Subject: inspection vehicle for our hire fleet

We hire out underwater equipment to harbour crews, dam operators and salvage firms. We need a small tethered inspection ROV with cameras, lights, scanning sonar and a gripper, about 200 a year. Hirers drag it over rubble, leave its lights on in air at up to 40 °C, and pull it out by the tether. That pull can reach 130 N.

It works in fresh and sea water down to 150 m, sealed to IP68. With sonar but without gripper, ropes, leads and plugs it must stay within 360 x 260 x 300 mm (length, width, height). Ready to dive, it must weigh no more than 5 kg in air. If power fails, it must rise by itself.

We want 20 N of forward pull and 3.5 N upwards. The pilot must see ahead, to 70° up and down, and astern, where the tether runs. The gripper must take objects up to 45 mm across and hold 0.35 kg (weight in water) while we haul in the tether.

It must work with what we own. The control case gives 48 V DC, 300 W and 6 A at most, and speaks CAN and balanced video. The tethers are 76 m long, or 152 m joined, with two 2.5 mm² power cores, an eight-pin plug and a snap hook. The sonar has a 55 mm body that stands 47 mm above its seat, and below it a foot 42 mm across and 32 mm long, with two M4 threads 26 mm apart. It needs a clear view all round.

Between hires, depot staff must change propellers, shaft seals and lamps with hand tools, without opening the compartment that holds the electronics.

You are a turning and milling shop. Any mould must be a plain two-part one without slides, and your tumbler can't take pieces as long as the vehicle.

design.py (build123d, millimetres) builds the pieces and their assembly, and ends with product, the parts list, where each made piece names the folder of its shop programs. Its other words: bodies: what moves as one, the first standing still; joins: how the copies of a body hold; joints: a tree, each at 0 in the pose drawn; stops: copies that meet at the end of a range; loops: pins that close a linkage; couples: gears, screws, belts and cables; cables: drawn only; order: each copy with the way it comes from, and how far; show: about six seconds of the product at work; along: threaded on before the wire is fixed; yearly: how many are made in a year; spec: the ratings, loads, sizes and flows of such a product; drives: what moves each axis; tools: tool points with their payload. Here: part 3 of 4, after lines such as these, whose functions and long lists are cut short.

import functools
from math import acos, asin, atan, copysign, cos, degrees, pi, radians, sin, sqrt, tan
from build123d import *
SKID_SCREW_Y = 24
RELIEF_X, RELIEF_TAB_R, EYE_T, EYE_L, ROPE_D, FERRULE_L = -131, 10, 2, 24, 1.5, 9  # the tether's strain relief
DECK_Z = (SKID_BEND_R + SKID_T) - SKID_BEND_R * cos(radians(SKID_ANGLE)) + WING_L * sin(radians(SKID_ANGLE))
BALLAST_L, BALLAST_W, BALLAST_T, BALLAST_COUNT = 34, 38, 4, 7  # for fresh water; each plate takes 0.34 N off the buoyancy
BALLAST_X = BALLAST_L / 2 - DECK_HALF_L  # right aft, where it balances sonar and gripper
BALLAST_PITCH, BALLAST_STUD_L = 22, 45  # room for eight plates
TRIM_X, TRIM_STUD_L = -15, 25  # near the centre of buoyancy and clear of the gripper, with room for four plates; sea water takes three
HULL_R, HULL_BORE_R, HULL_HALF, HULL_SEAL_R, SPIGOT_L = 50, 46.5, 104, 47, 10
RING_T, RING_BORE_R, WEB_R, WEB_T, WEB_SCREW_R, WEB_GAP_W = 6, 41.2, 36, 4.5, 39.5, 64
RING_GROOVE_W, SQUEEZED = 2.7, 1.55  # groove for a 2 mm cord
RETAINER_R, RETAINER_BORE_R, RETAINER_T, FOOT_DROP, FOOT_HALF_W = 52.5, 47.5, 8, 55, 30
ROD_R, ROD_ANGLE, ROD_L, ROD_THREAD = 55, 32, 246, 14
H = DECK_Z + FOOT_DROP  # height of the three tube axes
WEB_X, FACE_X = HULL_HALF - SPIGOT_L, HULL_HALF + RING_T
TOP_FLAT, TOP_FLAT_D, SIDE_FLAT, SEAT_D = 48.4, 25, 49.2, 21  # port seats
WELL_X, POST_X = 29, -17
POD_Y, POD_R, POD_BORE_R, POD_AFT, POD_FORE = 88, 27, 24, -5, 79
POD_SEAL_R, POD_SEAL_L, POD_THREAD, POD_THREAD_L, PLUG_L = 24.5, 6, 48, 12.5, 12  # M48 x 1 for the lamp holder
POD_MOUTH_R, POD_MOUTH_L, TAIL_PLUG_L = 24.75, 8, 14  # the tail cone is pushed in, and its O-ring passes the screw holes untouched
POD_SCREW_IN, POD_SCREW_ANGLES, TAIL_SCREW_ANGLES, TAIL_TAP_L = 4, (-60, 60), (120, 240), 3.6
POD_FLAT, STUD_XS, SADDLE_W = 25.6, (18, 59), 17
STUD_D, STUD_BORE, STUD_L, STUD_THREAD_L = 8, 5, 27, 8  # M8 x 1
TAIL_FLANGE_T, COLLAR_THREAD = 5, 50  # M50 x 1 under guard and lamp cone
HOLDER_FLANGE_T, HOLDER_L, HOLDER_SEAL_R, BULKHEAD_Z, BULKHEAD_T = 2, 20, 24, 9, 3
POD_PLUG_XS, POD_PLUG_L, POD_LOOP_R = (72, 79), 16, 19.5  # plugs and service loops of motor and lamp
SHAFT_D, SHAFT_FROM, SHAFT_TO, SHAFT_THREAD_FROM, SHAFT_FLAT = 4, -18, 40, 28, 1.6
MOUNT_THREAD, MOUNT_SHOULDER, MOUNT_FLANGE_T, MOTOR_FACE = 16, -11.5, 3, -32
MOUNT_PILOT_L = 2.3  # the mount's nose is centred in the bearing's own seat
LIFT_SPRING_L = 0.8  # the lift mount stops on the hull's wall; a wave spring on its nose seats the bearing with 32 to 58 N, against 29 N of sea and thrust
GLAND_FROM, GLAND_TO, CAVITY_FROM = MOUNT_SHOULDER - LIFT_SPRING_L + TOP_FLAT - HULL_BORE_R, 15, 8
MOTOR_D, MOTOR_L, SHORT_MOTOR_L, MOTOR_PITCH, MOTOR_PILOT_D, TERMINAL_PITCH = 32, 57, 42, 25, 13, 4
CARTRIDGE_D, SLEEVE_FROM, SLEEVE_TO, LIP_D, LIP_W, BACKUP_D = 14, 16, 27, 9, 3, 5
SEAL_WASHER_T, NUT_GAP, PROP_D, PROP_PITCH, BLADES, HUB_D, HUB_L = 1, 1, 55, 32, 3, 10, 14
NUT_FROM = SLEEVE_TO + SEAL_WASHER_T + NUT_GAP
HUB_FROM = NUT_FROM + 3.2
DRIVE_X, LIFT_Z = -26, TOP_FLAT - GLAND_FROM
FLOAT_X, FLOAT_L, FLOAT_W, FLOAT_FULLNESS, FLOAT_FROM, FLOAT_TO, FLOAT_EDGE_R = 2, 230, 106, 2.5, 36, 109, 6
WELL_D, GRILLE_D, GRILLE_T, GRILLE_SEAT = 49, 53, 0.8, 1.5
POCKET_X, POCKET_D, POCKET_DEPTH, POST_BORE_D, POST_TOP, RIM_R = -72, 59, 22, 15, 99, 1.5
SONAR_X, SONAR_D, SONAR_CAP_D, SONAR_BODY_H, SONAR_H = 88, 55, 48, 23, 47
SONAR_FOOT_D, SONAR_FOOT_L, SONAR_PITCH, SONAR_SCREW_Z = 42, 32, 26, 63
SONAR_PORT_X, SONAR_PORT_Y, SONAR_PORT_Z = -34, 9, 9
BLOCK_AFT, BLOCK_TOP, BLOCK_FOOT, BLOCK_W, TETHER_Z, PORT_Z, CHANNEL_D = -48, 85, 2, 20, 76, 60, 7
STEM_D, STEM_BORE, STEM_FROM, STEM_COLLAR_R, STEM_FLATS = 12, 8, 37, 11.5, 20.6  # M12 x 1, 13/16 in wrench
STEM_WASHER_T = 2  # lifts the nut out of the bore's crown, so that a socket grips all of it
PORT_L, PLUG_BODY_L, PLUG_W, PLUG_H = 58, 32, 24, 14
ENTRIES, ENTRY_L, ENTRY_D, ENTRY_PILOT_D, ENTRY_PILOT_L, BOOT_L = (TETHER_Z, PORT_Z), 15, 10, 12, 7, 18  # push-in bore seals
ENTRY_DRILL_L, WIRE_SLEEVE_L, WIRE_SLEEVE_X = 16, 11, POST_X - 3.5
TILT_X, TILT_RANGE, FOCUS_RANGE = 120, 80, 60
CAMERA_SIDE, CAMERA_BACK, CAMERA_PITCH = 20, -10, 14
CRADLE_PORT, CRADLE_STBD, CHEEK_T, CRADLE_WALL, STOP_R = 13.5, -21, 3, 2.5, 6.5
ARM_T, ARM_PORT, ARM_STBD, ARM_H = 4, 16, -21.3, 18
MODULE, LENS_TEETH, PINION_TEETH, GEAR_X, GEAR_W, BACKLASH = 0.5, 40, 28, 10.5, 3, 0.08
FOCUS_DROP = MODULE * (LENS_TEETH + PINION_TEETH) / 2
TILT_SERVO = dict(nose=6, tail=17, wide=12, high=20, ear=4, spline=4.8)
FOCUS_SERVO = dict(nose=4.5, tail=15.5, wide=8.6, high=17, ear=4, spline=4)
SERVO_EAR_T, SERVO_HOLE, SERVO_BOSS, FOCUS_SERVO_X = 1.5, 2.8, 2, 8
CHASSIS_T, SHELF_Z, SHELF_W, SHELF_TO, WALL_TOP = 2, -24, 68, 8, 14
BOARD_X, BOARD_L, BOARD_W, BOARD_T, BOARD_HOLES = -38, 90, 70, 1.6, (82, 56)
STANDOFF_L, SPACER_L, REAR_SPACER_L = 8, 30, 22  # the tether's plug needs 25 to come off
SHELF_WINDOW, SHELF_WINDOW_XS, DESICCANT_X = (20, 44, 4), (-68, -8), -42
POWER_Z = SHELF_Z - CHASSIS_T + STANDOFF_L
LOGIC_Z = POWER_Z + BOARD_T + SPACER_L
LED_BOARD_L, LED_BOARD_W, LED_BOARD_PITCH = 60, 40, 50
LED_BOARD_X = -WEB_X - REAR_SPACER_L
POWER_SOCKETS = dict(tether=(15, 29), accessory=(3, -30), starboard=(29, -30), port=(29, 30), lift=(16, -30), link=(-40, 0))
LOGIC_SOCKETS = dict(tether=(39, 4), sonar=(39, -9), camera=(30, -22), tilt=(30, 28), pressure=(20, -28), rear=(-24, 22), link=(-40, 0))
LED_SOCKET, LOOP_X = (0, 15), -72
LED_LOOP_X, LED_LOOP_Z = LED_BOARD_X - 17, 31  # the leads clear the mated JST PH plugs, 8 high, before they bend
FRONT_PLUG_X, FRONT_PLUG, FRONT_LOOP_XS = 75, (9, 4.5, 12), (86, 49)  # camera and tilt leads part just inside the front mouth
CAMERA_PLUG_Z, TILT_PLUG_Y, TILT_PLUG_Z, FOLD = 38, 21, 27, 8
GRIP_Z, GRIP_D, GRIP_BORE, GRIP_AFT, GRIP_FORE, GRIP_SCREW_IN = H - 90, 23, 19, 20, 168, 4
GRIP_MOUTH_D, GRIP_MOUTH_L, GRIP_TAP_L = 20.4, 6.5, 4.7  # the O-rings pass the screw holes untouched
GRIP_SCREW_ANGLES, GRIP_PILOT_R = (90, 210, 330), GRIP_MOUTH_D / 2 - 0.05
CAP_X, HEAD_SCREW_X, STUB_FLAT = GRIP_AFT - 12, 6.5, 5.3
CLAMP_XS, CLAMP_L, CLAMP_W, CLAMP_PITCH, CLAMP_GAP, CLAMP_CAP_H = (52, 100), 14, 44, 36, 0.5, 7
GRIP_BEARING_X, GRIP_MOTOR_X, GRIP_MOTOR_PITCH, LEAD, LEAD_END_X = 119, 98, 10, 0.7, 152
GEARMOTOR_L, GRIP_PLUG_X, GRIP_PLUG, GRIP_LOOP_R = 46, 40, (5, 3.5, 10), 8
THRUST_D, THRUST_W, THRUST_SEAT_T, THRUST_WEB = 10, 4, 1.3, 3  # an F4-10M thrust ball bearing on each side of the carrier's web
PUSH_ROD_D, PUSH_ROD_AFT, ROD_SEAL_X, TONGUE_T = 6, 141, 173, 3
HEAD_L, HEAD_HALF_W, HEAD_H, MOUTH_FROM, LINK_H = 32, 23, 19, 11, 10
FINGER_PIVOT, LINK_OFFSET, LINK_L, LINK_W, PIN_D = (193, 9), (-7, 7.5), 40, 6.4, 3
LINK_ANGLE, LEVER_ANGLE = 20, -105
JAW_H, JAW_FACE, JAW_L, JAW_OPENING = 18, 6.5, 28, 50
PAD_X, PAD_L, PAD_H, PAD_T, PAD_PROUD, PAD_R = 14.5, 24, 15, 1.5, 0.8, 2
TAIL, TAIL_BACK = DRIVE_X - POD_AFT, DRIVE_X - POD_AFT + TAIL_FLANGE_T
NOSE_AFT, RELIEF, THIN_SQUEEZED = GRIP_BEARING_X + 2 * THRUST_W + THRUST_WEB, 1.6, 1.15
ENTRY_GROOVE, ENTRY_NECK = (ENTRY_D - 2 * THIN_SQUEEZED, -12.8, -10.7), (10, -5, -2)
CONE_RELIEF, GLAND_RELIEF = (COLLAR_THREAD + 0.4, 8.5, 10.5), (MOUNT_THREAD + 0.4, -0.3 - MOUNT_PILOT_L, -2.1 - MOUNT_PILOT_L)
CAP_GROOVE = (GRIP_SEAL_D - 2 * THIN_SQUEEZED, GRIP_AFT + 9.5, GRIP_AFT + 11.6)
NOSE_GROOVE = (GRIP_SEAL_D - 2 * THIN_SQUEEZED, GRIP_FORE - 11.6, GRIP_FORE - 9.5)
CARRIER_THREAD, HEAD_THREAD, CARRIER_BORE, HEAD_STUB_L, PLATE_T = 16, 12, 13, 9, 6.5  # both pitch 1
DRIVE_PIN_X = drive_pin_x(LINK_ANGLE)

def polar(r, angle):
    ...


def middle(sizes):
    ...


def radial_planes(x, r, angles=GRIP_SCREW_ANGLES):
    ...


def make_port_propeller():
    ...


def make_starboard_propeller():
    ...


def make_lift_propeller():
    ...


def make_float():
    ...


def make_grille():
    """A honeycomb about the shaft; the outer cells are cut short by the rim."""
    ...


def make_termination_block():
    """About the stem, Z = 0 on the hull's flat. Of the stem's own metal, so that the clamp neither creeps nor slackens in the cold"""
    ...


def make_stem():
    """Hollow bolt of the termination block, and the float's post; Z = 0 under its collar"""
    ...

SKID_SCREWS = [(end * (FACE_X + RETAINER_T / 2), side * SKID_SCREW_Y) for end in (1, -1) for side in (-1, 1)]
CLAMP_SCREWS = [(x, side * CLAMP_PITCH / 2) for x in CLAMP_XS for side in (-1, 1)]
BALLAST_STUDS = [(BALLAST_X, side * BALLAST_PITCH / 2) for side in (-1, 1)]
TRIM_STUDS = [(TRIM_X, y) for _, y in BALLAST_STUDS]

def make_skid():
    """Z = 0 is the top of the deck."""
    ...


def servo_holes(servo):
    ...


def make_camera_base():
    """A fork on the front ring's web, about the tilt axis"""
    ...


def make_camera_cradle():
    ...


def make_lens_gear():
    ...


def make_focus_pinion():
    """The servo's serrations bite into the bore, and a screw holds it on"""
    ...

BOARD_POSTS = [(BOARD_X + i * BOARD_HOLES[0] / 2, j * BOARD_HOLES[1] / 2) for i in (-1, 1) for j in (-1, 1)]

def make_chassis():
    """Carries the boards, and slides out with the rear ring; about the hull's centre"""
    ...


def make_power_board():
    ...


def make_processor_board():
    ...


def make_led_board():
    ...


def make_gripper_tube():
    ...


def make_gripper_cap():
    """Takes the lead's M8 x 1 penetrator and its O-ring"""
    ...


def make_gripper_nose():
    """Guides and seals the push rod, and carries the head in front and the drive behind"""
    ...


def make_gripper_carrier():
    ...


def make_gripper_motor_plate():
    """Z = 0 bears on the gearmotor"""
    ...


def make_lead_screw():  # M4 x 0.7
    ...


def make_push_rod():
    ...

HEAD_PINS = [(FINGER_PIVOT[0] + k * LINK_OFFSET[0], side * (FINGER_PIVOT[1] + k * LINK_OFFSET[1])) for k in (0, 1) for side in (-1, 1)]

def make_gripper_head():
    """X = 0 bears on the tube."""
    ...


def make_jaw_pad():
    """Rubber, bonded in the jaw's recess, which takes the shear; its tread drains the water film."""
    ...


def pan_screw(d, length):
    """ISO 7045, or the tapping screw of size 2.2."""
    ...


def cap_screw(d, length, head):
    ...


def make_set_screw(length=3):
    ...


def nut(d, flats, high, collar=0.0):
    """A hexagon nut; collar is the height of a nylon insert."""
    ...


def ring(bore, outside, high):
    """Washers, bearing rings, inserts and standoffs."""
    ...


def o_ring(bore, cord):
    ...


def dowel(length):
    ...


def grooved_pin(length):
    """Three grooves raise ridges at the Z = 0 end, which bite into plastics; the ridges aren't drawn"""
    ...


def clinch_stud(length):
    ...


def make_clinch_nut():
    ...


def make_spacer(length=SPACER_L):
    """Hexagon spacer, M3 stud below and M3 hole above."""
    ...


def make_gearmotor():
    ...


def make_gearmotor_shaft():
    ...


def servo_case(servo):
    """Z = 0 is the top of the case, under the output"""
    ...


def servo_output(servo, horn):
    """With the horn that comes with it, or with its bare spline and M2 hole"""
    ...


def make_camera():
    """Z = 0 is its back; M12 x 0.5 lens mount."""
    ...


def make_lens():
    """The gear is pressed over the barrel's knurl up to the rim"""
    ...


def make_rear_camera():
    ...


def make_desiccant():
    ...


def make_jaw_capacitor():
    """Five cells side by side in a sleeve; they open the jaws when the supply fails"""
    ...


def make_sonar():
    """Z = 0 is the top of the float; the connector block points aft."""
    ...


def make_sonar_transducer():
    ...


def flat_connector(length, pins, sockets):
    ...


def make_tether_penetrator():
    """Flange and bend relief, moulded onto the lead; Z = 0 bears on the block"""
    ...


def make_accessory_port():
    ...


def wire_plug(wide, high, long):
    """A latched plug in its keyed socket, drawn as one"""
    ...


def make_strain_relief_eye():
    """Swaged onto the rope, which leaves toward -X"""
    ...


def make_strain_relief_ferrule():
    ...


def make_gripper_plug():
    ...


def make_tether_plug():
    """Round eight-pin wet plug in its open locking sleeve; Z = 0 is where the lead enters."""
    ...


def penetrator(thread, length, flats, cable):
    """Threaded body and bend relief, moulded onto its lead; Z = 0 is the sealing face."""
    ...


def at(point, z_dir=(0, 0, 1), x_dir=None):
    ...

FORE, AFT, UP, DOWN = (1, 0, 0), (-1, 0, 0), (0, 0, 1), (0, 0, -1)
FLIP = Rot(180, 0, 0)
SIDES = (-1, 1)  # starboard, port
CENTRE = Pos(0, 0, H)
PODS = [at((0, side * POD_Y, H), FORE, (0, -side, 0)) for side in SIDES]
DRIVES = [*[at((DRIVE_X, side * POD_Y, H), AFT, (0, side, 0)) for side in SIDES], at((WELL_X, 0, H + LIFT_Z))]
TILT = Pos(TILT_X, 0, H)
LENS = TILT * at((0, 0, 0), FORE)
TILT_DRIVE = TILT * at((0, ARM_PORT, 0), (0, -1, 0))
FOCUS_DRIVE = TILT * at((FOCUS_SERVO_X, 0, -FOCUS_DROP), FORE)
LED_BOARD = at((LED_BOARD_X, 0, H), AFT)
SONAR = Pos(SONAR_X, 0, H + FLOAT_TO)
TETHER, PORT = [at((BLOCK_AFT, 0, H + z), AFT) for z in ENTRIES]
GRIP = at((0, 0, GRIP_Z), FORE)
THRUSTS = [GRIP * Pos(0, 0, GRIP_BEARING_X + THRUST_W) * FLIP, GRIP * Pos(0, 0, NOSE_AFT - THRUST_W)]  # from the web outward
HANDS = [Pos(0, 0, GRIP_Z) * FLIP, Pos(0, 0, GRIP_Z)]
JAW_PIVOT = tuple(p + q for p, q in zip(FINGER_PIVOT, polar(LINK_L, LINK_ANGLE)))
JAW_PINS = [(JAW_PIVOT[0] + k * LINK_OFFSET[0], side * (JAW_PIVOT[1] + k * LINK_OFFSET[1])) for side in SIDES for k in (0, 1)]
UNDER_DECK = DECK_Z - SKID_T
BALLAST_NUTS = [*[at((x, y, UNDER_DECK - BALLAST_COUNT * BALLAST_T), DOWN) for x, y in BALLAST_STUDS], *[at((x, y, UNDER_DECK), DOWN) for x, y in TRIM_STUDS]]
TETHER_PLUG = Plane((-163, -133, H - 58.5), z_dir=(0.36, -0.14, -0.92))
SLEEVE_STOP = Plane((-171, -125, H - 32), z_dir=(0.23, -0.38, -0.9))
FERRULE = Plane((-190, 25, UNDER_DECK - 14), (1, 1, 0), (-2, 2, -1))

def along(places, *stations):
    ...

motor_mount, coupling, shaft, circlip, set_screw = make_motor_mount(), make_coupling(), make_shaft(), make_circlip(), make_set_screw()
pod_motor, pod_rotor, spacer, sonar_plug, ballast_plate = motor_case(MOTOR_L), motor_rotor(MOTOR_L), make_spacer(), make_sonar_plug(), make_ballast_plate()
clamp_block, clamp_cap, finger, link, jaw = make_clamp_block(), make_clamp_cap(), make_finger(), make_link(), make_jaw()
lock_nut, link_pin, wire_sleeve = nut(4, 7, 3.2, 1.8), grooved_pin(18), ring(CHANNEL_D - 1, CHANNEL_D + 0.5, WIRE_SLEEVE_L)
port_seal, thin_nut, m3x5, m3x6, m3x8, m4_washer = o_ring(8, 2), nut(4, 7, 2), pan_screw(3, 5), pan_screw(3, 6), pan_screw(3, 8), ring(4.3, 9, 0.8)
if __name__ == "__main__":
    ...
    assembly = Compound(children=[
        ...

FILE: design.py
        *[p * ring(5.3, 10, SEAL_WASHER_T) for p in along(DRIVES, SLEEVE_TO)],  # Seal washer
        *[p * nut(4, 7, 3.2) for p in along(DRIVES, NUT_FROM)],  # Propeller nut
        *[p * FLIP * ring(4, 5, -8) for p in along(DRIVES, HUB_FROM)],  # Propeller insert
        DRIVES[0] * Pos(0, 0, HUB_FROM) * Rot(0, 0, 90) * make_starboard_propeller(),  # Starboard propeller-1
        DRIVES[1] * Pos(0, 0, HUB_FROM) * Rot(0, 0, -90) * make_port_propeller(),  # Port propeller-1
        DRIVES[2] * Pos(0, 0, HUB_FROM) * make_lift_propeller(),  # Lift propeller-1

        CENTRE * Pos(POST_X, 0, TOP_FLAT) * make_termination_block(),  # Termination block-1
        CENTRE * Pos(POST_X, 0, BLOCK_TOP) * make_stem(),  # Stem-1
        *[CENTRE * Pos(POST_X, 0, z) * o_ring(12, 2) for z in (TOP_FLAT + SQUEEZED / 2, BLOCK_TOP - SQUEEZED / 2)],  # Stem O-ring
        at((POST_X, 0, H + HULL_BORE_R), DOWN) * ring(13, 20, STEM_WASHER_T),  # Stem washer-1
        at((POST_X, 0, H + HULL_BORE_R - STEM_WASHER_T), DOWN) * nut(STEM_D, 18, 6),  # Stem nut-1
        TETHER * make_tether_penetrator(),  # Tether penetrator-1
        TETHER * Pos(0, 0, middle(ENTRY_GROOVE)) * o_ring(7.5, 1.5),  # Tether O-ring-1
        PORT * Pos(0, 0, middle(ENTRY_GROOVE)) * o_ring(7.5, 1.5),  # Accessory O-ring-1
        *[at((BLOCK_AFT - middle(ENTRY_NECK), side * BLOCK_W / 2, H + z), (0, side, 0)) * make_set_screw(5) for side in SIDES for z in ENTRIES],  # Entry screw
        *[at((WIRE_SLEEVE_X, 0, H + z), AFT) * wire_sleeve for z in ENTRIES],  # Wire sleeve
        TETHER_PLUG.location * make_tether_plug(),  # Tether plug-1
        SLEEVE_STOP.location * Pos(0, 0, -3.5) * ring(8, 9.5, 7),  # Sleeve stop-1
        PORT * make_accessory_port(),  # Accessory port-1
        PORT * Pos(0, 0, PORT_L) * flat_connector(PLUG_BODY_L, True, True),  # Stacking plug-1
        PORT * Pos(0, 0, PORT_L + PLUG_BODY_L) * make_gripper_plug(),  # Gripper plug-1
        CENTRE * make_float(),  # Float-1
        CENTRE * Pos(WELL_X, 0, FLOAT_TO - GRILLE_SEAT) * make_grille(),  # Grille-1
        CENTRE * Pos(POST_X, 0, POST_TOP) * ring(5.3, 14, 1.2),  # Float washer-1
        CENTRE * Pos(POST_X, 0, POST_TOP + 1.2) * pan_screw(5, 8),  # Float screw-1
        SONAR * make_sonar(),  # Sonar-1
        SONAR * Pos(0, 0, SONAR_BODY_H + 2) * make_sonar_transducer(),  # Sonar transducer-1
        *[SONAR * at((SONAR_PORT_X, side * SONAR_PORT_Y, SONAR_PORT_Z), AFT) * sonar_plug for side in SIDES],  # Sonar plug
        *[at((SONAR_X, side * SONAR_PITCH / 2, H + SONAR_SCREW_Z), DOWN) * ring(4.3, 12, 1) for side in SIDES],  # Sonar washer
        *[at((SONAR_X, side * SONAR_PITCH / 2, H + SONAR_SCREW_Z)) * ring(4.3, 6, FLOAT_TO - SONAR_FOOT_L - SONAR_SCREW_Z) for side in SIDES],  # Sonar sleeve
        *[at((SONAR_X, side * SONAR_PITCH / 2, H + SONAR_SCREW_Z - 1), DOWN) * pan_screw(4, 20) for side in SIDES],  # Sonar screw

        TILT * make_camera_base(),  # Camera base-1
        *[at((WEB_X - ARM_T, side * WEB_SCREW_R, H), AFT) * m3x8 for side in SIDES],  # Base screw
        TILT * make_camera_cradle(),  # Camera cradle-1
        *[TILT * at((x, ARM_STBD - ARM_T - 1, 0), (0, 1, 0)) * grooved_pin(8) for x in (0, -STOP_R)],  # Tilt pin
        TILT_DRIVE * servo_case(TILT_SERVO),  # Tilt servo-1
        TILT_DRIVE * servo_output(TILT_SERVO, True),  # Tilt servo output-1
        FOCUS_DRIVE * servo_case(FOCUS_SERVO),  # Focus servo-1
        FOCUS_DRIVE * servo_output(FOCUS_SERVO, False),  # Focus servo output-1
        *[TILT_DRIVE * Pos(x, 0, -TILT_SERVO["ear"] - SERVO_EAR_T) * FLIP * pan_screw(2.2, 6.5) for x in servo_holes(TILT_SERVO)],  # Servo screw
        *[FOCUS_DRIVE * Pos(x, 0, -FOCUS_SERVO["ear"]) * pan_screw(2.2, 6.5) for x in servo_holes(FOCUS_SERVO)],  # Servo screw
        LENS * Pos(0, 0, CAMERA_BACK) * make_camera(),  # Camera-1
        LENS * Pos(0, 0, CAMERA_BACK) * make_lens(),  # Lens-1
        LENS * Pos(0, 0, GEAR_X) * make_lens_gear(),  # Lens gear-1
        LENS * Pos(0, -FOCUS_DROP, GEAR_X) * Rot(0, 0, 180 / PINION_TEETH) * make_focus_pinion(),  # Focus pinion-1
        LENS * Pos(0, -FOCUS_DROP, GEAR_X + GEAR_W) * ring(2.2, 5, 0.3),  # Pinion washer-1
        LENS * Pos(0, -FOCUS_DROP, GEAR_X + GEAR_W + 0.3) * pan_screw(2, 5),  # Pinion screw-1
        *[p * Pos(side * CAMERA_PITCH / 2, 0) * FLIP * pan_screw(2, 6) for p in (LENS * Pos(0, 0, CAMERA_BACK - CRADLE_WALL), LED_BOARD) for side in SIDES],  # Camera screw
        at((FRONT_PLUG_X, 0, H + CAMERA_PLUG_Z), FORE) * wire_plug(*FRONT_PLUG),  # Camera plug-1
        at((FRONT_PLUG_X, TILT_PLUG_Y, H + TILT_PLUG_Z), FORE) * wire_plug(*FRONT_PLUG),  # Tilt plug-1

        CENTRE * make_chassis(),  # Chassis-1
        *[at((CHASSIS_T - WEB_X, side * WEB_SCREW_R, H), FORE) * m3x6 for side in SIDES],  # Chassis screw
        *[CENTRE * Pos(x, y, SHELF_Z - CHASSIS_T) * ring(3, 4.2, STANDOFF_L) for x, y in BOARD_POSTS],  # Standoff
        CENTRE * Pos(BOARD_X, 0, POWER_Z) * make_power_board(),  # Power board-1
        CENTRE * Pos(BOARD_X, 0, POWER_Z + BOARD_T) * make_jaw_capacitor(),  # Jaw capacitor-1
        *[CENTRE * Pos(x, y, POWER_Z + BOARD_T) * spacer for x, y in BOARD_POSTS],  # Spacer
        *[at((-WEB_X, side * LED_BOARD_PITCH / 2, H), AFT) * make_spacer(REAR_SPACER_L) for side in SIDES],  # Rear spacer
        *[at((CHASSIS_T - WEB_X, side * LED_BOARD_PITCH / 2, H), FORE) * nut(3, 5.5, 2.4) for side in SIDES],  # Spacer nut
        CENTRE * Pos(BOARD_X, 0, LOGIC_Z) * make_processor_board(),  # Processor board-1
        LED_BOARD * make_led_board(),  # LED board-1
        *[CENTRE * Pos(x, y, LOGIC_Z + BOARD_T) * m3x6 for x, y in BOARD_POSTS],  # Board screw
        *[LED_BOARD * Pos(side * LED_BOARD_PITCH / 2, 0, BOARD_T) * m3x6 for side in SIDES],  # Board screw
        LED_BOARD * Pos(0, 0, BOARD_T) * make_rear_camera(),  # Rear camera-1
        CENTRE * Pos(DESICCANT_X, 0, SHELF_Z - CHASSIS_T) * make_desiccant(),  # Desiccant-1

        Pos(0, 0, DECK_Z) * make_skid(),  # Skid-1
        *[at((x, y, UNDER_DECK), DOWN) * ring(3.2, 7, 0.5) for x, y in SKID_SCREWS],  # Insulating washer
        *[at((x, y, UNDER_DECK - 0.5), DOWN) * m3x8 for x, y in SKID_SCREWS],  # Skid screw
        *[Pos(BALLAST_X, 0, UNDER_DECK - (k + 1) * BALLAST_T) * ballast_plate for k in range(BALLAST_COUNT)],  # Ballast plate
        *[at((x, y, DECK_Z), DOWN) * clinch_stud(BALLAST_STUD_L) for x, y in BALLAST_STUDS],  # Ballast stud
        *[at((x, y, DECK_Z), DOWN) * clinch_stud(TRIM_STUD_L) for x, y in TRIM_STUDS],  # Trim stud
        *[p * m4_washer for p in BALLAST_NUTS],  # Ballast washer
        *[p * lock_nut for p in along(BALLAST_NUTS, 0.8)],  # Lock nut
        Pos(RELIEF_X, 0, DECK_Z) * make_clinch_nut(),  # Clinch nut-1
        at((RELIEF_X, 0, UNDER_DECK), DOWN) * make_strain_relief_eye(),  # Strain relief eye-1
        FERRULE.location * make_strain_relief_ferrule(),  # Strain relief ferrule-1
        at((RELIEF_X, 0, UNDER_DECK - EYE_T), DOWN) * m4_washer,  # Washer-1
        at((RELIEF_X, 0, UNDER_DECK - EYE_T - 0.8), DOWN) * pan_screw(4, 10),  # Strain relief screw-1

        *[p * clamp_block for p in along([GRIP], *CLAMP_XS)],  # Clamp block
        *[p * clamp_cap for p in along([GRIP], *CLAMP_XS)],  # Clamp cap
        *[at((x, y, GRIP_Z - CLAMP_CAP_H), DOWN) * pan_screw(3, 16) for x, y in CLAMP_SCREWS],  # Clamp screw
        *[Pos(x, y, DECK_Z) * pan_screw(3, 12) for x, y in CLAMP_SCREWS],  # Block screw
        GRIP * make_gripper_tube(),  # Gripper tube-1
        GRIP * make_gripper_cap(),  # Gripper cap-1
        GRIP * Pos(0, 0, CAP_X + SQUEEZED / 2) * port_seal,  # Port O-ring-10

        GRIP * Pos(0, 0, CAP_X) * FLIP * penetrator(8, 9, 14, 6),  # Gripper penetrator-1
        GRIP * make_gripper_nose(),  # Gripper nose-1
        *[p * o_ring(17, 1.5) for p in along([GRIP], middle(CAP_GROOVE), middle(NOSE_GROOVE))],  # Gripper O-ring
        GRIP * Pos(0, 0, ROD_SEAL_X) * o_ring(5.5, 1.5),  # Rod O-ring-1
        *[GRIP * p.location * m3x5 for x in (GRIP_AFT + GRIP_SCREW_IN, GRIP_FORE - GRIP_SCREW_IN) for p in radial_planes(x, GRIP_D / 2)],  # Tube screw
        GRIP * make_gripper_carrier(),  # Gripper carrier-1
        GRIP * Pos(0, 0, GRIP_MOTOR_X) * make_gripper_motor_plate(),  # Gripper motor plate-1
        GRIP * Pos(0, 0, GRIP_MOTOR_X) * make_gearmotor(),  # Gearmotor-1
        GRIP * Pos(0, 0, GRIP_MOTOR_X) * make_gearmotor_shaft(),  # Gearmotor shaft-1
        GRIP * Pos(0, 0, GRIP_PLUG_X) * wire_plug(*GRIP_PLUG),  # Gearmotor plug-1
        *[GRIP * Pos(0, side * GRIP_MOTOR_PITCH / 2, GRIP_MOTOR_X + PLATE_T) * cap_screw(2, 10, 3.8) for side in SIDES],  # Gearmotor screw
        GRIP * make_lead_screw(),  # Lead screw-1
        GRIP * at((4, 0, GRIP_MOTOR_X + 12), FORE) * set_screw,  # Set screw-7
        *[p * ring(4.2, THRUST_D, THRUST_SEAT_T) for p in THRUSTS],  # Thrust bearing seat
        *[p * ring(4, THRUST_D - 0.2, THRUST_W - THRUST_SEAT_T) for p in along(THRUSTS, THRUST_SEAT_T)],  # Thrust bearing race
        GRIP * Pos(0, 0, NOSE_AFT) * lock_nut,  # Lock nut-5
        GRIP * make_push_rod(),  # Push rod-1
        Pos(DRIVE_PIN_X, 0, GRIP_Z - 8) * dowel(16),  # Drive pin-1
        Pos(GRIP_FORE, 0, GRIP_Z) * make_gripper_head(),  # Gripper head-1
        at((GRIP_FORE + HEAD_SCREW_X, STUB_FLAT + 8, GRIP_Z), (0, 1, 0)) * make_set_screw(8),  # Head screw-1
        *[p * Pos(*FINGER_PIVOT) * Rot(0, 0, LINK_ANGLE) * finger for p in HANDS],  # Finger
        *[p * Pos(*FINGER_PIVOT) * Pos(*LINK_OFFSET) * Rot(0, 0, LINK_ANGLE) * link for p in HANDS],  # Link
        *[p * Pos(*JAW_PIVOT) * jaw for p in HANDS],  # Jaw
        *[p * Pos(*JAW_PIVOT) * at((PAD_X, PAD_T - JAW_FACE, 0), (0, -1, 0)) * make_jaw_pad() for p in HANDS],  # Jaw pad
        *[at((x, y, GRIP_Z + 9), DOWN) * link_pin for x, y in HEAD_PINS + JAW_PINS],  # Link pin
    ])


# ======== Product
ALU, SHEET_ALU, STEEL, BRASS, POM = "aluminium 6061-T6", "aluminium 5052-H32", "stainless steel 316", "brass C360", "acetal (POM)"
GREY, BLACK, PLASTIC, BRIGHT, RUBBER = "#56565e anodised aluminium", "#1c1d21 anodised aluminium", "black plastic", "stainless steel", "black rubber"


def copies(name, *numbers):
    return [f"{name}-{n}" for n in numbers]


def every(name, count):
    return copies(name, *range(1, count + 1))


def thread(male, d, pitch, start, end):
    """Between two points, or two stations on the piece's Z axis."""
    point = lambda p: list(p) if hasattr(p, "__iter__") else [0, 0, p]
    return {"male": male, "d": d, "pitch": pitch, "from": point(start), "to": point(end)}


def made(material, finish, *threads):
    return {"material": material, "finish": finish, **({"threads": list(threads)} if threads else {})}


def bought(name, finish, material=None, grams=None, *threads):
    words = {"bought": name, "finish": finish, "material": material, "grams": grams, "threads": list(threads)}
    return {k: v for k, v in words.items() if v}


def fastener(name):
    return bought(name, BRIGHT, STEEL)


def seal(size, finish=RUBBER, material="rubber NBR"):
    return bought(f"ORING {size}", finish, material)


def put(names, way=None, travel=30, **more):
    return {"put": [names] if isinstance(names, str) else names, **({"from": list(way), "travel": travel} if way else {}), **more}


def group(name, *steps):
    return {"group": name, "steps": list(steps)}


def radial_threads(planes, depth):
    return [thread(False, 3, 0.5, p.origin, p.origin - p.z_dir * depth) for p in planes]


MOUNT_SEAT = thread(False, MOUNT_THREAD, 1, GLAND_FROM, GLAND_RELIEF[2])
FOOT_THREADS = [thread(False, 3, 0.5, (s * SKID_SCREW_Y, -FOOT_DROP, RETAINER_T / 2), (s * SKID_SCREW_Y, 6.5 - FOOT_DROP, RETAINER_T / 2)) for s in SIDES]
MOTOR_THREADS = [thread(False, 3, 0.5, (0, s * MOTOR_PITCH / 2, 0), (0, s * MOTOR_PITCH / 2, -5)) for s in SIDES]
CAMERA_THREADS = [thread(False, 2, 0.4, (s * CAMERA_PITCH / 2, 0, 0), (s * CAMERA_PITCH / 2, 0, 5.5)) for s in SIDES]
MADE = {
    "Hull tube": made(ALU, GREY),
    "Hull ring": made(ALU, GREY),
    "Hull key": made(ALU, GREY),
    "Dome": made("acrylic", "clear"),
    "Front retainer": made(ALU, GREY, *FOOT_THREADS),
    "Rear retainer": made(ALU, GREY, *FOOT_THREADS),
    "Tie rod": made(STEEL, BRIGHT, thread(True, 4, 0.7, 0, ROD_THREAD), thread(True, 4, 0.7, ROD_L - ROD_THREAD, ROD_L)),
    "Pod tube": made(ALU, BLACK, thread(False, POD_THREAD, 1, POD_FORE - POD_SEAL_L, POD_FORE - POD_THREAD_L)),
    "Pod saddle": made(ALU, BLACK),
    "Stud bar": made(ALU, "aluminium"),
    "Hollow stud": made(STEEL, BRIGHT, thread(True, STUD_D, 1, STUD_L - STUD_THREAD_L, STUD_L)),
    "Crown washer": made(ALU, "aluminium"),
    "Tail cone": made(ALU, GREY, MOUNT_SEAT, thread(True, COLLAR_THREAD, 1, TAIL_BACK + 2, TAIL_BACK + 7),
                      *radial_threads(radial_planes(TAIL - POD_SCREW_IN, POD_MOUTH_R, TAIL_SCREW_ANGLES), TAIL_TAP_L)),
    "Guard": made(POM, PLASTIC, thread(False, COLLAR_THREAD, 1, 0, 9)),
    "Lamp holder": made(ALU, "aluminium", thread(True, POD_THREAD, 1, -PLUG_L, -7.5), thread(True, COLLAR_THREAD, 1, HOLDER_FLANGE_T + 2, 11)),
    "Lamp cone": made("PC", "frosted clear", thread(False, COLLAR_THREAD, 1, 0, 8.5)),
    "Lift gland": made(ALU, BLACK, MOUNT_SEAT),
    "Motor mount": made(ALU, "aluminium", thread(True, MOUNT_THREAD, 1, MOUNT_SHOULDER + 2, -0.7 - MOUNT_PILOT_L)),
    "Coupling": made("aluminium 7075-T6", "aluminium"),
    "Shaft": made(STEEL, BRIGHT, thread(True, SHAFT_D, 0.7, SHAFT_THREAD_FROM, SHAFT_TO)),
    "Cartridge body": made(BRASS, "brass"),
    "Cartridge sleeve": made("acrylic", "#4fd66a plastic"),
    "Starboard propeller": made("PA12", PLASTIC),
    "Port propeller": made("PA12", PLASTIC),
    "Lift propeller": made("PA12", PLASTIC),
    "Termination block": made(ALU, BLACK, *radial_threads([Plane((BLOCK_AFT - POST_X - middle(ENTRY_NECK), s * BLOCK_W / 2, z - TOP_FLAT), z_dir=(0, s, 0))
                                                           for s in SIDES for z in ENTRIES], (BLOCK_W - ENTRY_PILOT_D) / 2)),
    "Stem": made(ALU, BLACK, thread(True, STEM_D, 1, STEM_FROM - BLOCK_TOP, STEM_FROM - BLOCK_TOP + 9), thread(False, 5, 0.8, POST_TOP - BLOCK_TOP, POST_TOP - BLOCK_TOP - 9)),
    "Float": made("foam", "#f7dc28 paint"),  # rigid closed-cell polyurethane
    "Grille": made(STEEL, BRIGHT),
    "Camera base": made("PA12", PLASTIC),
    "Camera cradle": made("PA12", PLASTIC),
    "Lens gear": made(POM, PLASTIC),
    "Focus pinion": made("PA6", "#b5262a plastic"),
    "Chassis": made(SHEET_ALU, "aluminium"),
    "Power board": made("FR4", "green plastic"),
    "Processor board": made("FR4", "green plastic"),
    "LED board": made("FR4", "green plastic"),
    "Skid": made(SHEET_ALU, "#2a3038 anodised aluminium"),
    "Ballast plate": made(STEEL, "#b4b7ba paint"),
    "Clamp block": made(POM, PLASTIC),
    "Clamp cap": made(POM, PLASTIC),
    "Gripper tube": made(ALU, BLACK),
    "Gripper cap": made(ALU, BLACK, thread(False, 8, 1, CAP_X + SQUEEZED, GRIP_AFT - 1), *radial_threads(radial_planes(GRIP_AFT + GRIP_SCREW_IN, GRIP_PILOT_R), GRIP_TAP_L)),
    "Gripper nose": made(ALU, BLACK, thread(True, 16, 1, NOSE_AFT + 2.5, NOSE_AFT + 7), thread(True, 12, 1, GRIP_FORE + 2, GRIP_FORE + 9),
                         *radial_threads(radial_planes(GRIP_FORE - GRIP_SCREW_IN, GRIP_PILOT_R), GRIP_TAP_L)),
    "Gripper carrier": made(ALU, "aluminium", thread(False, 16, 1, GRIP_MOTOR_X + 1.5, GRIP_MOTOR_X + 9), thread(False, 16, 1, NOSE_AFT + 2.5, NOSE_AFT + 9)),
    "Gripper motor plate": made(BRASS, "brass", thread(True, 16, 1, 3.1, 6.5)),
    "Lead screw": made(BRASS, "brass", thread(True, 4, LEAD, NOSE_AFT, LEAD_END_X), thread(False, 3, 0.5, (1.5, 0, GRIP_MOTOR_X + 12), (4.5, 0, GRIP_MOTOR_X + 12))),
    "Push rod": made(STEEL, BRIGHT, thread(False, 4, LEAD, PUSH_ROD_AFT, PUSH_ROD_AFT + 16.5)),
    "Gripper head": made(POM, PLASTIC, thread(False, 12, 1, (0, 0, 0), (MOUTH_FROM - 0.5, 0, 0)), thread(False, 3, 0.5, (HEAD_SCREW_X, 6, 0), (HEAD_SCREW_X, 14.5, 0))),
    "Finger": made(ALU, BLACK),
    "Link": made(ALU, BLACK),
    "Jaw": made("PVC", PLASTIC),  # rigid; it takes the pad's adhesive
    "Jaw pad": made("rubber NBR", "#34362e rubber"),
}
# Ironless rotors, rare-earth magnets and graphite brushes: 0.057 N m an ampere. Held still in the water, a pod's propeller and seals ask 0.065 N m for 12 N at 5000 rpm, drawn through 2400 mm2 of windows.
# The vertical one's ask 0.039 N m at 4500 rpm: 3.3 l/s through 1550 mm2 of grille and 1900 mm2 of outlets, 47 degrees below the level, lift 4.3 N.
POD_MOTOR, LIFT_MOTOR = "coreless DC motor 32 x 57, 36 V 50 W, 0.07 N m at 5000 rpm", "coreless DC motor 32 x 42, 36 V 27 W, 0.04 N m at 4500 rpm"
POD_RATING, LIFT_RATING = dict(rated=0.07, peak=0.12, speed=30000), dict(rated=0.04, peak=0.06, speed=27000)  # peak: at the driver's current limit
GEARMOTOR, SCANNER = "DC gear motor 16 mm, 12 V 4 W, 64:1", "scanning sonar 700 kHz with stepper motor, 12 to 48 V 3 W"
TILT_UNIT, FOCUS_UNIT = "micro servo 5 V 1 W, 0.2 N m", "sub-micro servo 5 V 0.5 W, 0.06 N m"
THRUST_BEARING = "thrust ball bearing F4-10M, 4 x 10 x 4, 660 N static"
BOUGHT = {
    "Pod motor": bought(POD_MOTOR, "zinc steel", "mild steel S235", 197, *MOTOR_THREADS),
    "Pod rotor": bought(POD_MOTOR, "copper", "mild steel S235", 45),
    "Lift motor": bought(LIFT_MOTOR, "zinc steel", "mild steel S235", 145, *MOTOR_THREADS),
    "Lift rotor": bought(LIFT_MOTOR, "copper", "mild steel S235", 30),
    "Gearmotor": bought(GEARMOTOR, "zinc steel", "mild steel S235", 38, *[thread(False, 2, 0.4, (0, s * GRIP_MOTOR_PITCH / 2, 0), (0, s * GRIP_MOTOR_PITCH / 2, -4.5)) for s in SIDES]),
    "Gearmotor shaft": bought(GEARMOTOR, BRIGHT, STEEL, 1),
    "Tilt servo": bought(TILT_UNIT, PLASTIC, "ABS", 11),
    "Tilt servo output": bought(TILT_UNIT, "brass", BRASS, 1),
    "Focus servo": bought(FOCUS_UNIT, PLASTIC, "ABS", 4),
    "Focus servo output": bought(FOCUS_UNIT, "brass", BRASS, 1, thread(False, 2, 0.4, 0, 5.3)),
    "Sonar": bought(SCANNER, "#1b1c20 plastic", ALU, 290, *[thread(False, 4, 0.7, (0, s * SONAR_PITCH / 2, -SONAR_FOOT_L), (0, s * SONAR_PITCH / 2, 8 - SONAR_FOOT_L)) for s in SIDES]),
    "Sonar transducer": bought(SCANNER, "brass", BRASS, 30),
    "Camera": bought("colour camera module 20 x 20, 570 lines, 12 V 1 W", PLASTIC, "ABS", 12, thread(False, 12, 0.5, 11, 18), *CAMERA_THREADS),
    "Lens": bought("wide-angle lens f 2.1, M12 x 0.5, knurled barrel", PLASTIC, ALU, 6, thread(True, 12, 0.5, 12.5, 20)),
    "Rear camera": bought("monochrome camera module 20 x 20 with lens, 12 V 1 W", PLASTIC, "ABS", 14, *CAMERA_THREADS),
    "Lamp": bought("halogen lamp MR11 GU4, 12 V 20 W", "chrome", "glass", 15),
    "Lamp socket": bought("ceramic lamp socket GU4", "white plastic", "ceramic", 5),
    "Pressure sensor": bought("pressure sensor 20 bar, 5 V, anodised body M8 x 1", GREY, ALU, 7, thread(True, STUD_D, 1, -3, -11)),
    "Desiccant": bought("silica gel cartridge 5 g, self-adhesive", "white plastic", "ABS", 6),
    "Jaw capacitor": bought("supercapacitor pack 0.6 F, five balanced cells 2.7 V 3 F in series", PLASTIC, "ABS", 9),
    "Tether penetrator": bought("moulded cable penetrator with 10 mm bore seal, 8 cores, 30 bar", RUBBER, "PVC", 12),
    "Gripper penetrator": bought("moulded cable penetrator M8 x 1, 2 cores, 30 bar", RUBBER, "PVC", 7, thread(True, 8, 1, -2, -9)),
    "Wire sleeve": bought("silicone sleeving 7.5 x 6, cut to 11", "white rubber", "silicone", 0.2),
    "Tether plug": bought("wet plug, 8 pins, 48 V 10 A", RUBBER, "PVC", 22),
    "Sleeve stop": bought("adhesive-lined heat-shrink band 8 x 7", "#e8d23a rubber", "TPE", 0.2),  # keeps the plug's locking sleeve at hand
    "Strain relief eye": bought("swage eye terminal for 1.5 mm wire rope, hole 4.3", BRIGHT, STEEL, 3),
    "Strain relief ferrule": bought("oval swage ferrule for 1.5 mm wire rope", BRIGHT, STEEL, 1),
    "Pod plug": bought("keyed wire-to-wire plug and socket, 2 pins, 3 A", "white plastic", "PA6", 0.6),
    "Gearmotor plug": bought("keyed wire-to-wire plug and socket, 2 pins, 1 A", "white plastic", "PA6", 0.2),
    "Camera plug": bought("keyed wire-to-wire plug and socket, 5 pins, 1 A", "white plastic", "PA6", 0.5),
    "Tilt plug": bought("keyed wire-to-wire plug and socket, 3 pins, 2 A", "white plastic", "PA6", 0.5),
    "Accessory port": bought("flat wet bulkhead socket with 10 mm bore seal, 9 pins, 30 bar", RUBBER, "PVC", 32),
    "Stacking plug": bought("flat wet stacking plug, 9 pins", RUBBER, "PVC", 16),
    "Sonar plug": bought("sonar wet plug, 6 pins", RUBBER, "PVC", 4),  # the starboard one blanks the spare port
    "Gripper plug": bought("flat wet plug, 9 pins", RUBBER, "PVC", 14),
    **{name: bought("BEARING 624", BRIGHT, "stainless steel 440C") for name in ("Bearing inner", "Bearing outer")},  # hardened; they lie dry, behind the seal cartridges
    "Bearing spring": bought("nested wave washer for bearing preload 12.8 x 9.5, 1.3 high when free, 45 N at 0.8", BRIGHT, "stainless spring steel 301", 0.2),
    "Thrust bearing seat": bought(THRUST_BEARING, BRIGHT, "bearing steel 100Cr6", 0.6),
    "Thrust bearing race": bought(THRUST_BEARING, BRIGHT, "bearing steel 100Cr6", 0.9),  # shaft washer, cage and balls as one
    "Lip seal": bought("spring-loaded pressure shaft seal 4.5 x 9 x 3, PTFE lip, 25 bar at 1.5 m/s", RUBBER, "rubber NBR", 0.2),
    "Hull O-ring": seal("90x2"), "Dome O-ring": seal("84x2"), "Port O-ring": seal("8x2"), "Pod O-ring": seal("46x1.5"), "Gland O-ring": seal("19x1.5"),
    "Cartridge O-ring": seal("11.5x1.5"), "Stem O-ring": seal("12x2"), "Gripper O-ring": seal("17x1.5"), "Rod O-ring": seal("5.5x1.5"),
    "Tail O-ring": seal("45x1.5"), "Tether O-ring": seal("7.5x1.5"), "Accessory O-ring": seal("7.5x1.5"), "Lamp O-ring": seal("44x2", "#d2402c rubber", "silicone"),
    "Cap nut": fastener("DIN1587 M4"), "Jam nut": fastener("ISO4035 M4"), "Propeller nut": fastener("ISO4032 M4"), "Lock nut": fastener("ISO10511 M4"),
    "Stud nut": fastener("ISO4035 M8x1"), "Stem nut": fastener("ISO4035 M12x1"), "Spacer nut": fastener("ISO4032 M3"),
    "Socket screw": fastener("ISO7045 M2x12"), "Camera screw": fastener("ISO7045 M2x6"), "Gearmotor screw": fastener("ISO4762 M2x10"), "Servo screw": fastener("TAPPING 2.2x6.5"),
    "Motor screw": fastener("ISO7045 M3x6"), "Chassis screw": fastener("ISO7045 M3x6"), "Board screw": fastener("ISO7045 M3x6"), "Tube screw": fastener("ISO7045 M3x5"),
    "Base screw": fastener("ISO7045 M3x8"), "Skid screw": fastener("ISO7045 M3x8"), "Block screw": fastener("ISO7045 M3x12"), "Clamp screw": fastener("ISO7045 M3x16"),
    "Ballast stud": fastener("STUD M4x45"), "Strain relief screw": fastener("ISO7045 M4x10"), "Sonar screw": fastener("ISO7045 M4x20"), "Float screw": fastener("ISO7045 M5x8"),
    "Trim stud": fastener("STUD M4x25"), "Key screw": fastener("ISO7045 M3x8"), "Pod screw": fastener("ISO7045 M3x5"), "Entry screw": fastener("ISO4026 M3x5"),
    "Set screw": fastener("ISO4026 M3x3"), "Circlip": fastener("DIN6799 3.2"), "Washer": fastener("ISO7089 M4"), "Standoff": fastener("STANDOFF M3x8"),
    "Head screw": fastener("ISO4026 M3x8"), "Pinion screw": fastener("ISO7045 M2x5"), "Pinion washer": fastener("ISO7089 M2"), "Clinch nut": fastener("CLINCH M4"),
    "Tilt pin": bought("grooved pin 3 x 8, grooves 4 long", BRIGHT, STEEL, 0.4), "Link pin": bought("grooved pin 3 x 18, grooves 4 long", BRIGHT, STEEL, 1),
    "Drive pin": bought("hardened stainless dowel pin 3 m6 x 16", BRIGHT, "stainless steel 420", 0.9),
    "Sonar washer": bought("large washer 4.3 x 12 x 1", BRIGHT, STEEL, 0.8), "Sonar sleeve": bought("spacer sleeve 4.3 x 6 x 14", BRIGHT, STEEL, 1.5),
    "Float washer": bought("large washer 5.3 x 14 x 1.2", BRIGHT, STEEL, 1.3), "Stem washer": bought("small washer 13 x 20 x 2", BRIGHT, STEEL, 2.9),
    "Seal washer": bought("NYLON M5", "white plastic"), "Ballast washer": bought("NYLON M4", "white plastic"), "Insulating washer": bought("NYLON M3", "white plastic"),
    "Propeller insert": bought("INSERT M4x8", "brass"),
    **{name: bought(f"hexagon spacer M3 x {length}, male and female", "aluminium", ALU, grams, thread(True, 3, 0.5, 0, -6), thread(False, 3, 0.5, length, length - 8))
       for name, length, grams in (("Spacer", SPACER_L, 2.1), ("Rear spacer", REAR_SPACER_L, 1.5))},
}
THRUSTERS = [("starboard", "Starboard propeller-1", "Pod motor-1", "Pod rotor-1"), ("port", "Port propeller-1", "Pod motor-2", "Pod rotor-2"),
             ("vertical", "Lift propeller-1", "Lift motor-1", "Lift rotor-1")]
SHAFT_WAYS, SLOT_WAYS, HOUSINGS = (AFT, AFT, UP), ((0, -1, 0), (0, 1, 0), FORE), ("Tail cone-1", "Tail cone-2", "Lift gland-1")


def back(way):
    return [-v for v in way]


def pair(name, n):
    return copies(name, 2 * n - 1, 2 * n)


def drive_groups(n):
    """Motor unit, shaft unit, seal cartridge and propeller of one thruster. The rotor is locked to the coupling last, when the bearing is seated."""
    (_, screw, motor, rotor), way, slot = THRUSTERS[n - 1], SHAFT_WAYS[n - 1], SLOT_WAYS[n - 1]
    spring = [put("Bearing spring-1", DOWN)] if way == UP else []
    return [group(f"motor unit {n}", put([motor, rotor]), put(f"Motor mount-{n}", way, 40), put(pair("Motor screw", n), way, 40)),
            group(f"shaft unit {n}", put(f"Shaft-{n}"), put(f"Circlip-{n}", back(slot), 10), put([f"Bearing inner-{n}", f"Bearing outer-{n}"], back(way)), *spring,
                  put(f"Coupling-{n}", back(way)), put(f"Set screw-{2 * n - 1}", slot)),
            group(f"cartridge {n}", put(f"Cartridge body-{n}"), put(f"Cartridge sleeve-{n}", way), put(f"Lip seal-{2 * n - 1}", back(way)), put(f"Lip seal-{2 * n}", way),
                  put(f"Cartridge O-ring-{n}", back(way))),
            group(f"propeller {n}", put(screw), put(f"Propeller insert-{n}", back(way)))]


def pod_steps(n):
    """Only the nuts are turned, by a crowfoot spanner through the mouth of the empty hull; its open side passes the wires that are cast into the forward studs."""
    out = (0, SIDES[n - 1], 0)
    return [group(f"pod {n}", put(f"Pod tube-{n}"), put(f"Stud bar-{n}", path=[[0, 10 * out[1], 0], [-80, 0, 0]]),
                  put(f"Hollow stud-{2 * n - 1}", path=[[0, 30 * out[1], 0], [-50, 0, 0]]), put(f"Hollow stud-{2 * n}", path=[[0, 30 * out[1], 0], [50, 0, 0]]),
                  put(copies("Port O-ring", 4 * n - 3, 4 * n - 1), back(out)), put(f"Pod saddle-{n}", back(out)), put(copies("Port O-ring", 4 * n - 2, 4 * n), back(out))),
            put(f"@pod {n}", out),
            *[put(f"{name}-{k}", path=[[0, -12 * out[1], 0], [110, 0, 0]]) for k in (2 * n - 1, 2 * n) for name in ("Crown washer", "Stud nut")]]


def pod_end_steps(n):
    """Nothing that carries a wire is turned: motor and lamp are plugged in outside the pod, on their service loops."""
    screw_ways = [(PODS[n - 1] * p.location).z_axis.direction for p in radial_planes(0, POD_R, POD_SCREW_ANGLES)]
    return [group(f"drive {n}", put(f"@motor unit {n}"), put(f"@shaft unit {n}", AFT), put(f"Set screw-{2 * n}", SLOT_WAYS[n - 1]), put(f"Tail cone-{n}", AFT, 80),
                  put(f"Tail O-ring-{n}", FORE, 80)),
            put(f"@drive {n}", AFT, 80), *[put(screw, way, 15) for screw, way in zip(pair("Pod screw", n), screw_ways)], put(pair("Pod plug", n), FORE),
            group(f"lamp {n}", put(f"Lamp holder-{n}"), put(f"Pod O-ring-{n}", AFT), put(f"Lamp O-ring-{n}", FORE)),
            put(f"@lamp {n}", FORE), put(f"Lamp socket-{n}", FORE), put(pair("Socket screw", n), FORE), put(f"Lamp-{n}", FORE), put(f"Lamp cone-{n}", FORE, 60)]


def wet_end_steps(n):
    way = SHAFT_WAYS[n - 1]
    guard = [put(f"Guard-{n}", way, 80)] if way == AFT else []
    return [put(f"@cartridge {n}", way, 40), put(f"Seal washer-{n}", way), put(f"Propeller nut-{n}", way), *guard, put(f"@propeller {n}", way)]


def hinge(name, on, moves, point, axis, **more):
    return {"name": name, "type": "hinge", "on": on, "moves": moves, "at": list(point), "axis": list(axis), **more}


def wire(d, finish, *corners, body="hull"):
    """A wire laid through corners, heights above the hull axis, each rounded to a little over three diameters."""
    points = [Vector(x, y, H + z) for x, y, z in corners]
    ways = [(b - a).normalized() for a, b in zip(points, points[1:])]
    through = [(points[0], ways[0])]
    for corner, a, b in zip(points[1:], ways, ways[1:]):
        reach = 3.3 * d * tan(radians(a.get_angle(b)) / 2)
        through += [(corner - a * reach, a), (corner + b * reach, b)]
    return {"d": d, "finish": finish, "through": [[body, list(p), list(way)] for p, way in through + [(points[-1], ways[-1])]]}


def lead(d, *stops, finish=RUBBER):
    """A wet lead that hangs in a free curve through points, heights above the hull axis; it passes a plane along its normal."""
    points = [s.origin if isinstance(s, Plane) else Vector(s) + Vector(0, 0, H) for s in stops]
    ways = [s.z_dir if isinstance(s, Plane) else (points[k] - points[k - 1]).normalized() + (points[k + 1] - points[k]).normalized() for k, s in enumerate(stops)]
    return {"d": d, "finish": finish, "through": [["hull", list(p), list(way.normalized())] for p, way in zip(points, ways)]}


def heading(x, y, z, way):
    return Plane((x, y, H + z), z_dir=way)


def power_pin(socket, above, dx=0.0, dy=0.0):
    """The last two corners of a wire that comes down into a socket of the power board."""
    x, y = POWER_SOCKETS[socket]
    return (BOARD_X + x + dx, y + dy, above), (BOARD_X + x + dx, y + dy, POWER_Z + BOARD_T)


def logic_pin(socket, above, dy=0.0):
    x, y = LOGIC_SOCKETS[socket]
    return (BOARD_X + x, y + dy, above), (BOARD_X + x, y + dy, LOGIC_Z + BOARD_T)


def led_pin(side):
    """The last three corners of a wire that goes round the LED board's upper or lower edge and into the socket on its aft face."""
    y, z = LED_SOCKET
    return (LED_LOOP_X, y, side * LED_LOOP_Z), (LED_LOOP_X, y, side * z), (LED_BOARD_X - BOARD_T, y, side * z)


def service_loop(lane, pin):
    """Aft along a lane and back to the socket: slack to draw the boards out of the hull while they are plugged in."""
    _, y, z = pin[0]
    return (LOOP_X, lane, z), (LOOP_X, y, z), *pin


def front_loop(y, z):
    """From a front plug, folded aft and forward again: 70 of slack to plug it in while the front ring stands clear of the tube."""
    fore, aft = FRONT_LOOP_XS
    return (FRONT_PLUG_X + FRONT_PLUG[2] / 2, y, z), (fore, y, z), (fore, y, z - FOLD), (aft, y, z - FOLD), (aft, y, z - 2 * FOLD)


def camera_wires(y):
    """One core of the camera ribbon, from the board to its plug and on to the camera; the last bight takes up the tilt."""
    feed = wire(0.9, "grey plastic", *reversed(service_loop(y - 29, logic_pin("camera", 26, y))), (42 - y / 2, y - 29, 26), (64 - y / 2, y, CAMERA_PLUG_Z),
                (FRONT_PLUG_X - FRONT_PLUG[2] / 2, y, CAMERA_PLUG_Z))
    tail = wire(0.9, "grey plastic", *front_loop(y, CAMERA_PLUG_Z), (76, y, CAMERA_PLUG_Z - 2 * FOLD))
    tail["through"].append(["camera", [TILT_X - 1, y, H + CAMERA_SIDE / 2], list(DOWN)])
    return [feed, tail]


def tilt_wires(core, colour):
    y, z, servo_y = TILT_PLUG_Y + 2 * core, TILT_PLUG_Z - 2 * FOLD, 28 + 1.1 * core
    return [wire(1, colour, (FRONT_PLUG_X - FRONT_PLUG[2] / 2, y, TILT_PLUG_Z), *service_loop(y, logic_pin("tilt", TILT_PLUG_Z, 2 * core))),
            wire(1, colour, *front_loop(y, TILT_PLUG_Z), (TILT_X - 14, servo_y, z), (TILT_X - 14, servo_y, TILT_SERVO["wide"] / 2))]


def gripper_wires(pole, colour):
    """One core from the penetrator to the plug, and the gearmotor's own, 80 long and folded along the wall: it reaches 45 out of the tube to be plugged in."""
    spot = lambda x, r, angle=0: (x, pole * polar(r, angle)[0], GRIP_Z - H + pole * polar(r, angle)[1])
    aft, fore, motor, r = GRIP_PLUG_X - GRIP_PLUG[2] / 2, GRIP_PLUG_X + GRIP_PLUG[2] / 2, GRIP_MOTOR_X - GEARMOTOR_L, GRIP_LOOP_R
    return [wire(0.8, colour, spot(CAP_X - BOOT_L, 0.6), spot(aft, 0.6)),
            wire(0.8, colour, spot(fore, 0.6), spot(motor - 2, 0.6), spot(motor - 2, r), spot(aft, r), spot(aft, r, 45), spot(motor - 2, r, 45), spot(motor - 2, r, 90),
                 spot(aft, r, 90), spot(aft, 6, 140), spot(motor, 6, 140))]


def pod_wires(side, lamp, pole, colour):
    """One core from the power board through the stud and round the pod's service loop to its plug, and on from there to motor or lamp."""
    x, stud_x, z, level = POD_PLUG_XS[lamp] + pole, STUD_XS[1] + 1.6 * lamp - 0.8, 0.8 * pole, 1 + 3 * lamp + 0.8 * pole
    spot = lambda x, inboard, z: (x, side * (POD_Y - inboard), z)
    beside, lane, plug = MOTOR_D / 2 + 1 + 1.6 * lamp, side * 21, POD_LOOP_R / 2
    pin = power_pin("port" if side > 0 else "starboard", level, 2.5 - 5 * lamp + 1.25 * pole)
    end = POD_FORE + BULKHEAD_Z if lamp else MOTOR_BACK
    return [wire(1.2, colour, *reversed(service_loop(lane, pin)), (40, lane, level), (stud_x, lane, z), spot(stud_x, beside, z), spot(x, beside, z),
                 *[spot(x, *polar(POD_LOOP_R, a)) for a in range(60, 360, 60)], spot(x, plug, -POD_PLUG_L / 2)),
            wire(1.2, colour, spot(x, plug, POD_PLUG_L / 2), spot(x, plug, 13), spot(x, 0, 13), spot(x, 0, pole * TERMINAL_PITCH / 2), spot(end, 0, pole * TERMINAL_PITCH / 2))]


def stem_way(entry, x, y, z, level):
    """From a cable entry along its channel and down the stem into the hull; x, y and z are the wire's place in those bores."""
    return (ENTRY_X, y, entry + z), (POST_X + x, y, entry + z), (POST_X + x, y, level)


POLES = ((1, "red plastic"), (-1, "blue plastic"))
SERVO_CORES = ((-1, "brown plastic"), (0, "red plastic"), (1, "orange plastic"))  # return, 5 V, pulse
MOTOR_BACK, LIFT_BACK = DRIVE_X - MOTOR_FACE + MOTOR_L + 3, LIFT_Z - LIFT_SPRING_L + MOTOR_FACE - SHORT_MOTOR_L - 3
PLUG_X, ENTRY_X = BLOCK_AFT - PORT_L - PLUG_BODY_L, BLOCK_AFT + ENTRY_L

# Rails: 48 V from the control case, whose supply gives 6 A at most; its main switch is the stop for all but the jaws, which their capacitor then opens. Tether, inlet wires, plug and plane bear 10 A.
#        The tether's two power cores are 2.5 mm2: 1.1 ohms there and back at 76 m, 2.1 at 152 m. Full thrust and light take 180 W, and leave 43 V (4.2 A) or 38 V (4.8 A) at the vehicle.
#        So all loads give their rating from 37 V up. The controller measures the rail, sets each duty by it, and eases the thrusters below 37 V.
#        With every load at its limit the vehicle draws 5.2 A at 48 V. Each branch has its own fuse, small enough for 6 A to open it.
#        12 V 1 A and 5 V 1.5 A (both servos stalled, and the logic: 1.2 A) from the power board's converters, on a 1.5 A fuse, up the link to the processor board.
# Pod motors (36 V 1.25 A, limited to 2.1 A) and lift motor (36 V 0.7 A, limited to 1.1 A): each has a 2.5 A fuse, a 100 V bridge whose gate driver gives the dead time, and a 1 W shunt.
#        A comparator chops the bridge at the limit and tells the controller, which stops that thruster after 2 s there. Pod wires pass through the forward hollow studs.
# Lamps: 12 V 20 W, the two in series on a 2.5 A fuse and one dimmer transistor (20 kHz, soft start, 24 V rms at most), through the same studs. The water cools their cones.
#        Until the pressure sensor reads 1 m of water, the controller dims them to 6 W after 60 s, which keeps the cones under 95 C in air at 50 C. In reset they are off.
# Gripper motor: a fourth H-bridge on 12 V, limited to 0.43 A (350 N on the rod, 39 N at each jaw), by the accessory port.
#        When the rail falls below 30 V, a comparator turns this bridge to open, fed by the jaws' capacitor: 0.6 F, charged to 11.5 V at 0.2 A in 35 s. Until then the controller won't shut the jaws.
# Sonar: 48 V through a 0.2 A self-resetting fuse, by the same port; its serial pair is plugged into the processor board, which passes it to the tether.
# The tether's CAN, video and sonar pairs each have a TVS array to ground beside their socket on the processor board.
# Front camera and focus servo: the camera ribbon. Tilt servo, pressure sensor, and the LED board with rear camera and compass: a lead each to the processor board.
# Power pairs are twisted. Wires go through the stem, and those cast into the forward studs through the stud nuts, with their contacts crimped on, and are latched into their plugs afterwards.
CABLES = [
    lead(8, heading(BLOCK_AFT - BOOT_L, 0, TETHER_Z, AFT), (-100, 0, TETHER_Z), (-125, 0, TETHER_Z), (-158, -9, 73), (-177, -26, 60), (-186, -50, 42), (-184, -85, 17),
         (-176, -113, -13), SLEEVE_STOP, TETHER_PLUG),
    # Strain relief: 7 x 7 wire rope that breaks at 1.3 kN. The tether's snap hook takes its loop, and the longer lead and its plug stay slack.
    lead(ROPE_D, heading(RELIEF_X - EYE_L, 0, UNDER_DECK - EYE_T / 2 - H, AFT), FERRULE, finish=BRIGHT),
    lead(ROPE_D, *[Plane(FERRULE.location * Pos(x, 0, FERRULE_L + z) * Rot(0, turn, 0)) for x, z, turn in ((0.8, 0, 0), (9, 28, 0), (0, 37, -90), (-9, 28, 180), (-0.8, 0, 180))], finish=BRIGHT),
    lead(6, heading(PLUG_X - PLUG_BODY_L, 0, PORT_Z, AFT), (-200, -4, 46), (-226, -15, 17), (-239, -30, -19), (-226, -43, -50), (-195, -49, -72), (-166, -47, -85), (-126, -39, -95),
         (-92, -27, -97), (-39, -7, -93), heading(CAP_X - BOOT_L, 0, GRIP_Z - H, FORE)),
    lead(4, heading(SONAR_X + SONAR_PORT_X - 38, SONAR_PORT_Y, FLOAT_TO + SONAR_PORT_Z, AFT), (-2, 28, 113), (12, 54, 107), (40, 66, 87), (60, 76, 103), (40, 78, 121), (19, 75, 127),
         (-5, 72, 126), (-30, 68, 119), (-49, 66, 108), (-85, 58, 79), (-118, 40, 62), heading(PLUG_X + 12, PLUG_W / 2, PORT_Z, (0, -1, 0))),
    *[wire(1.6, colour, *stem_way(TETHER_Z, 1 + pole, 1.2, pole, 32), (-20 + 2 * pole, 27, 32), (-22 + 2 * pole, 40, 17), (-22 + 2 * pole, 40, 8 - pole),
           *service_loop(40, power_pin("tether", 8 - pole, 1.98 * pole))) for pole, colour in POLES],
    wire(2, "grey plastic", *stem_way(TETHER_Z, 1.5, -1, 1, 30), (-34, 18, 30), *service_loop(18, logic_pin("tether", 30))),
    wire(2, "orange plastic", *stem_way(PORT_Z, -1, -1.2, 0.5, 32), (-24, -26, 33), (-28, -40, 17), (-28, -40, 8), (-44, -43.5, 8), *service_loop(-43.5, power_pin("accessory", 8))),
    wire(1, "green plastic", *stem_way(PORT_Z, -2, 1.2, 0, 27), *service_loop(1.2, logic_pin("sonar", 27))),
    *[core for side in SIDES for lamp in (0, 1) for pole, colour in POLES for core in pod_wires(side, lamp, pole, "white plastic" if lamp else colour)],
    *[wire(1.2, colour, (WELL_X, pole * TERMINAL_PITCH / 2, LIFT_BACK), (WELL_X, 2 * pole, -26), (10.5, 2 * pole, -26), (10.5, 2 * pole, pole - 1.5),
           *service_loop(2 * pole, power_pin("lift", pole - 1.5, 1.25 * pole))) for pole, colour in POLES],
    *[wire(1, "grey plastic", *reversed(power_pin("link", -4, 0, y)), (-87, y, -4), (-87, y, 27), *logic_pin("link", 27, y)) for y in range(-15, 16, 2)],
    *[core for y in range(-2, 3) for core in camera_wires(y)],
    *[length for core, colour in SERVO_CORES for length in tilt_wires(core, colour)],
    *[wire(0.8, colour, (TILT_X + FOCUS_SERVO_X - FOCUS_SERVO["high"], core, -15), (TILT_X - 16, core, -15), (TILT_X - 16, core, 0), (TILT_X + CAMERA_BACK, core, 0), body="camera")
      for core, colour in SERVO_CORES],
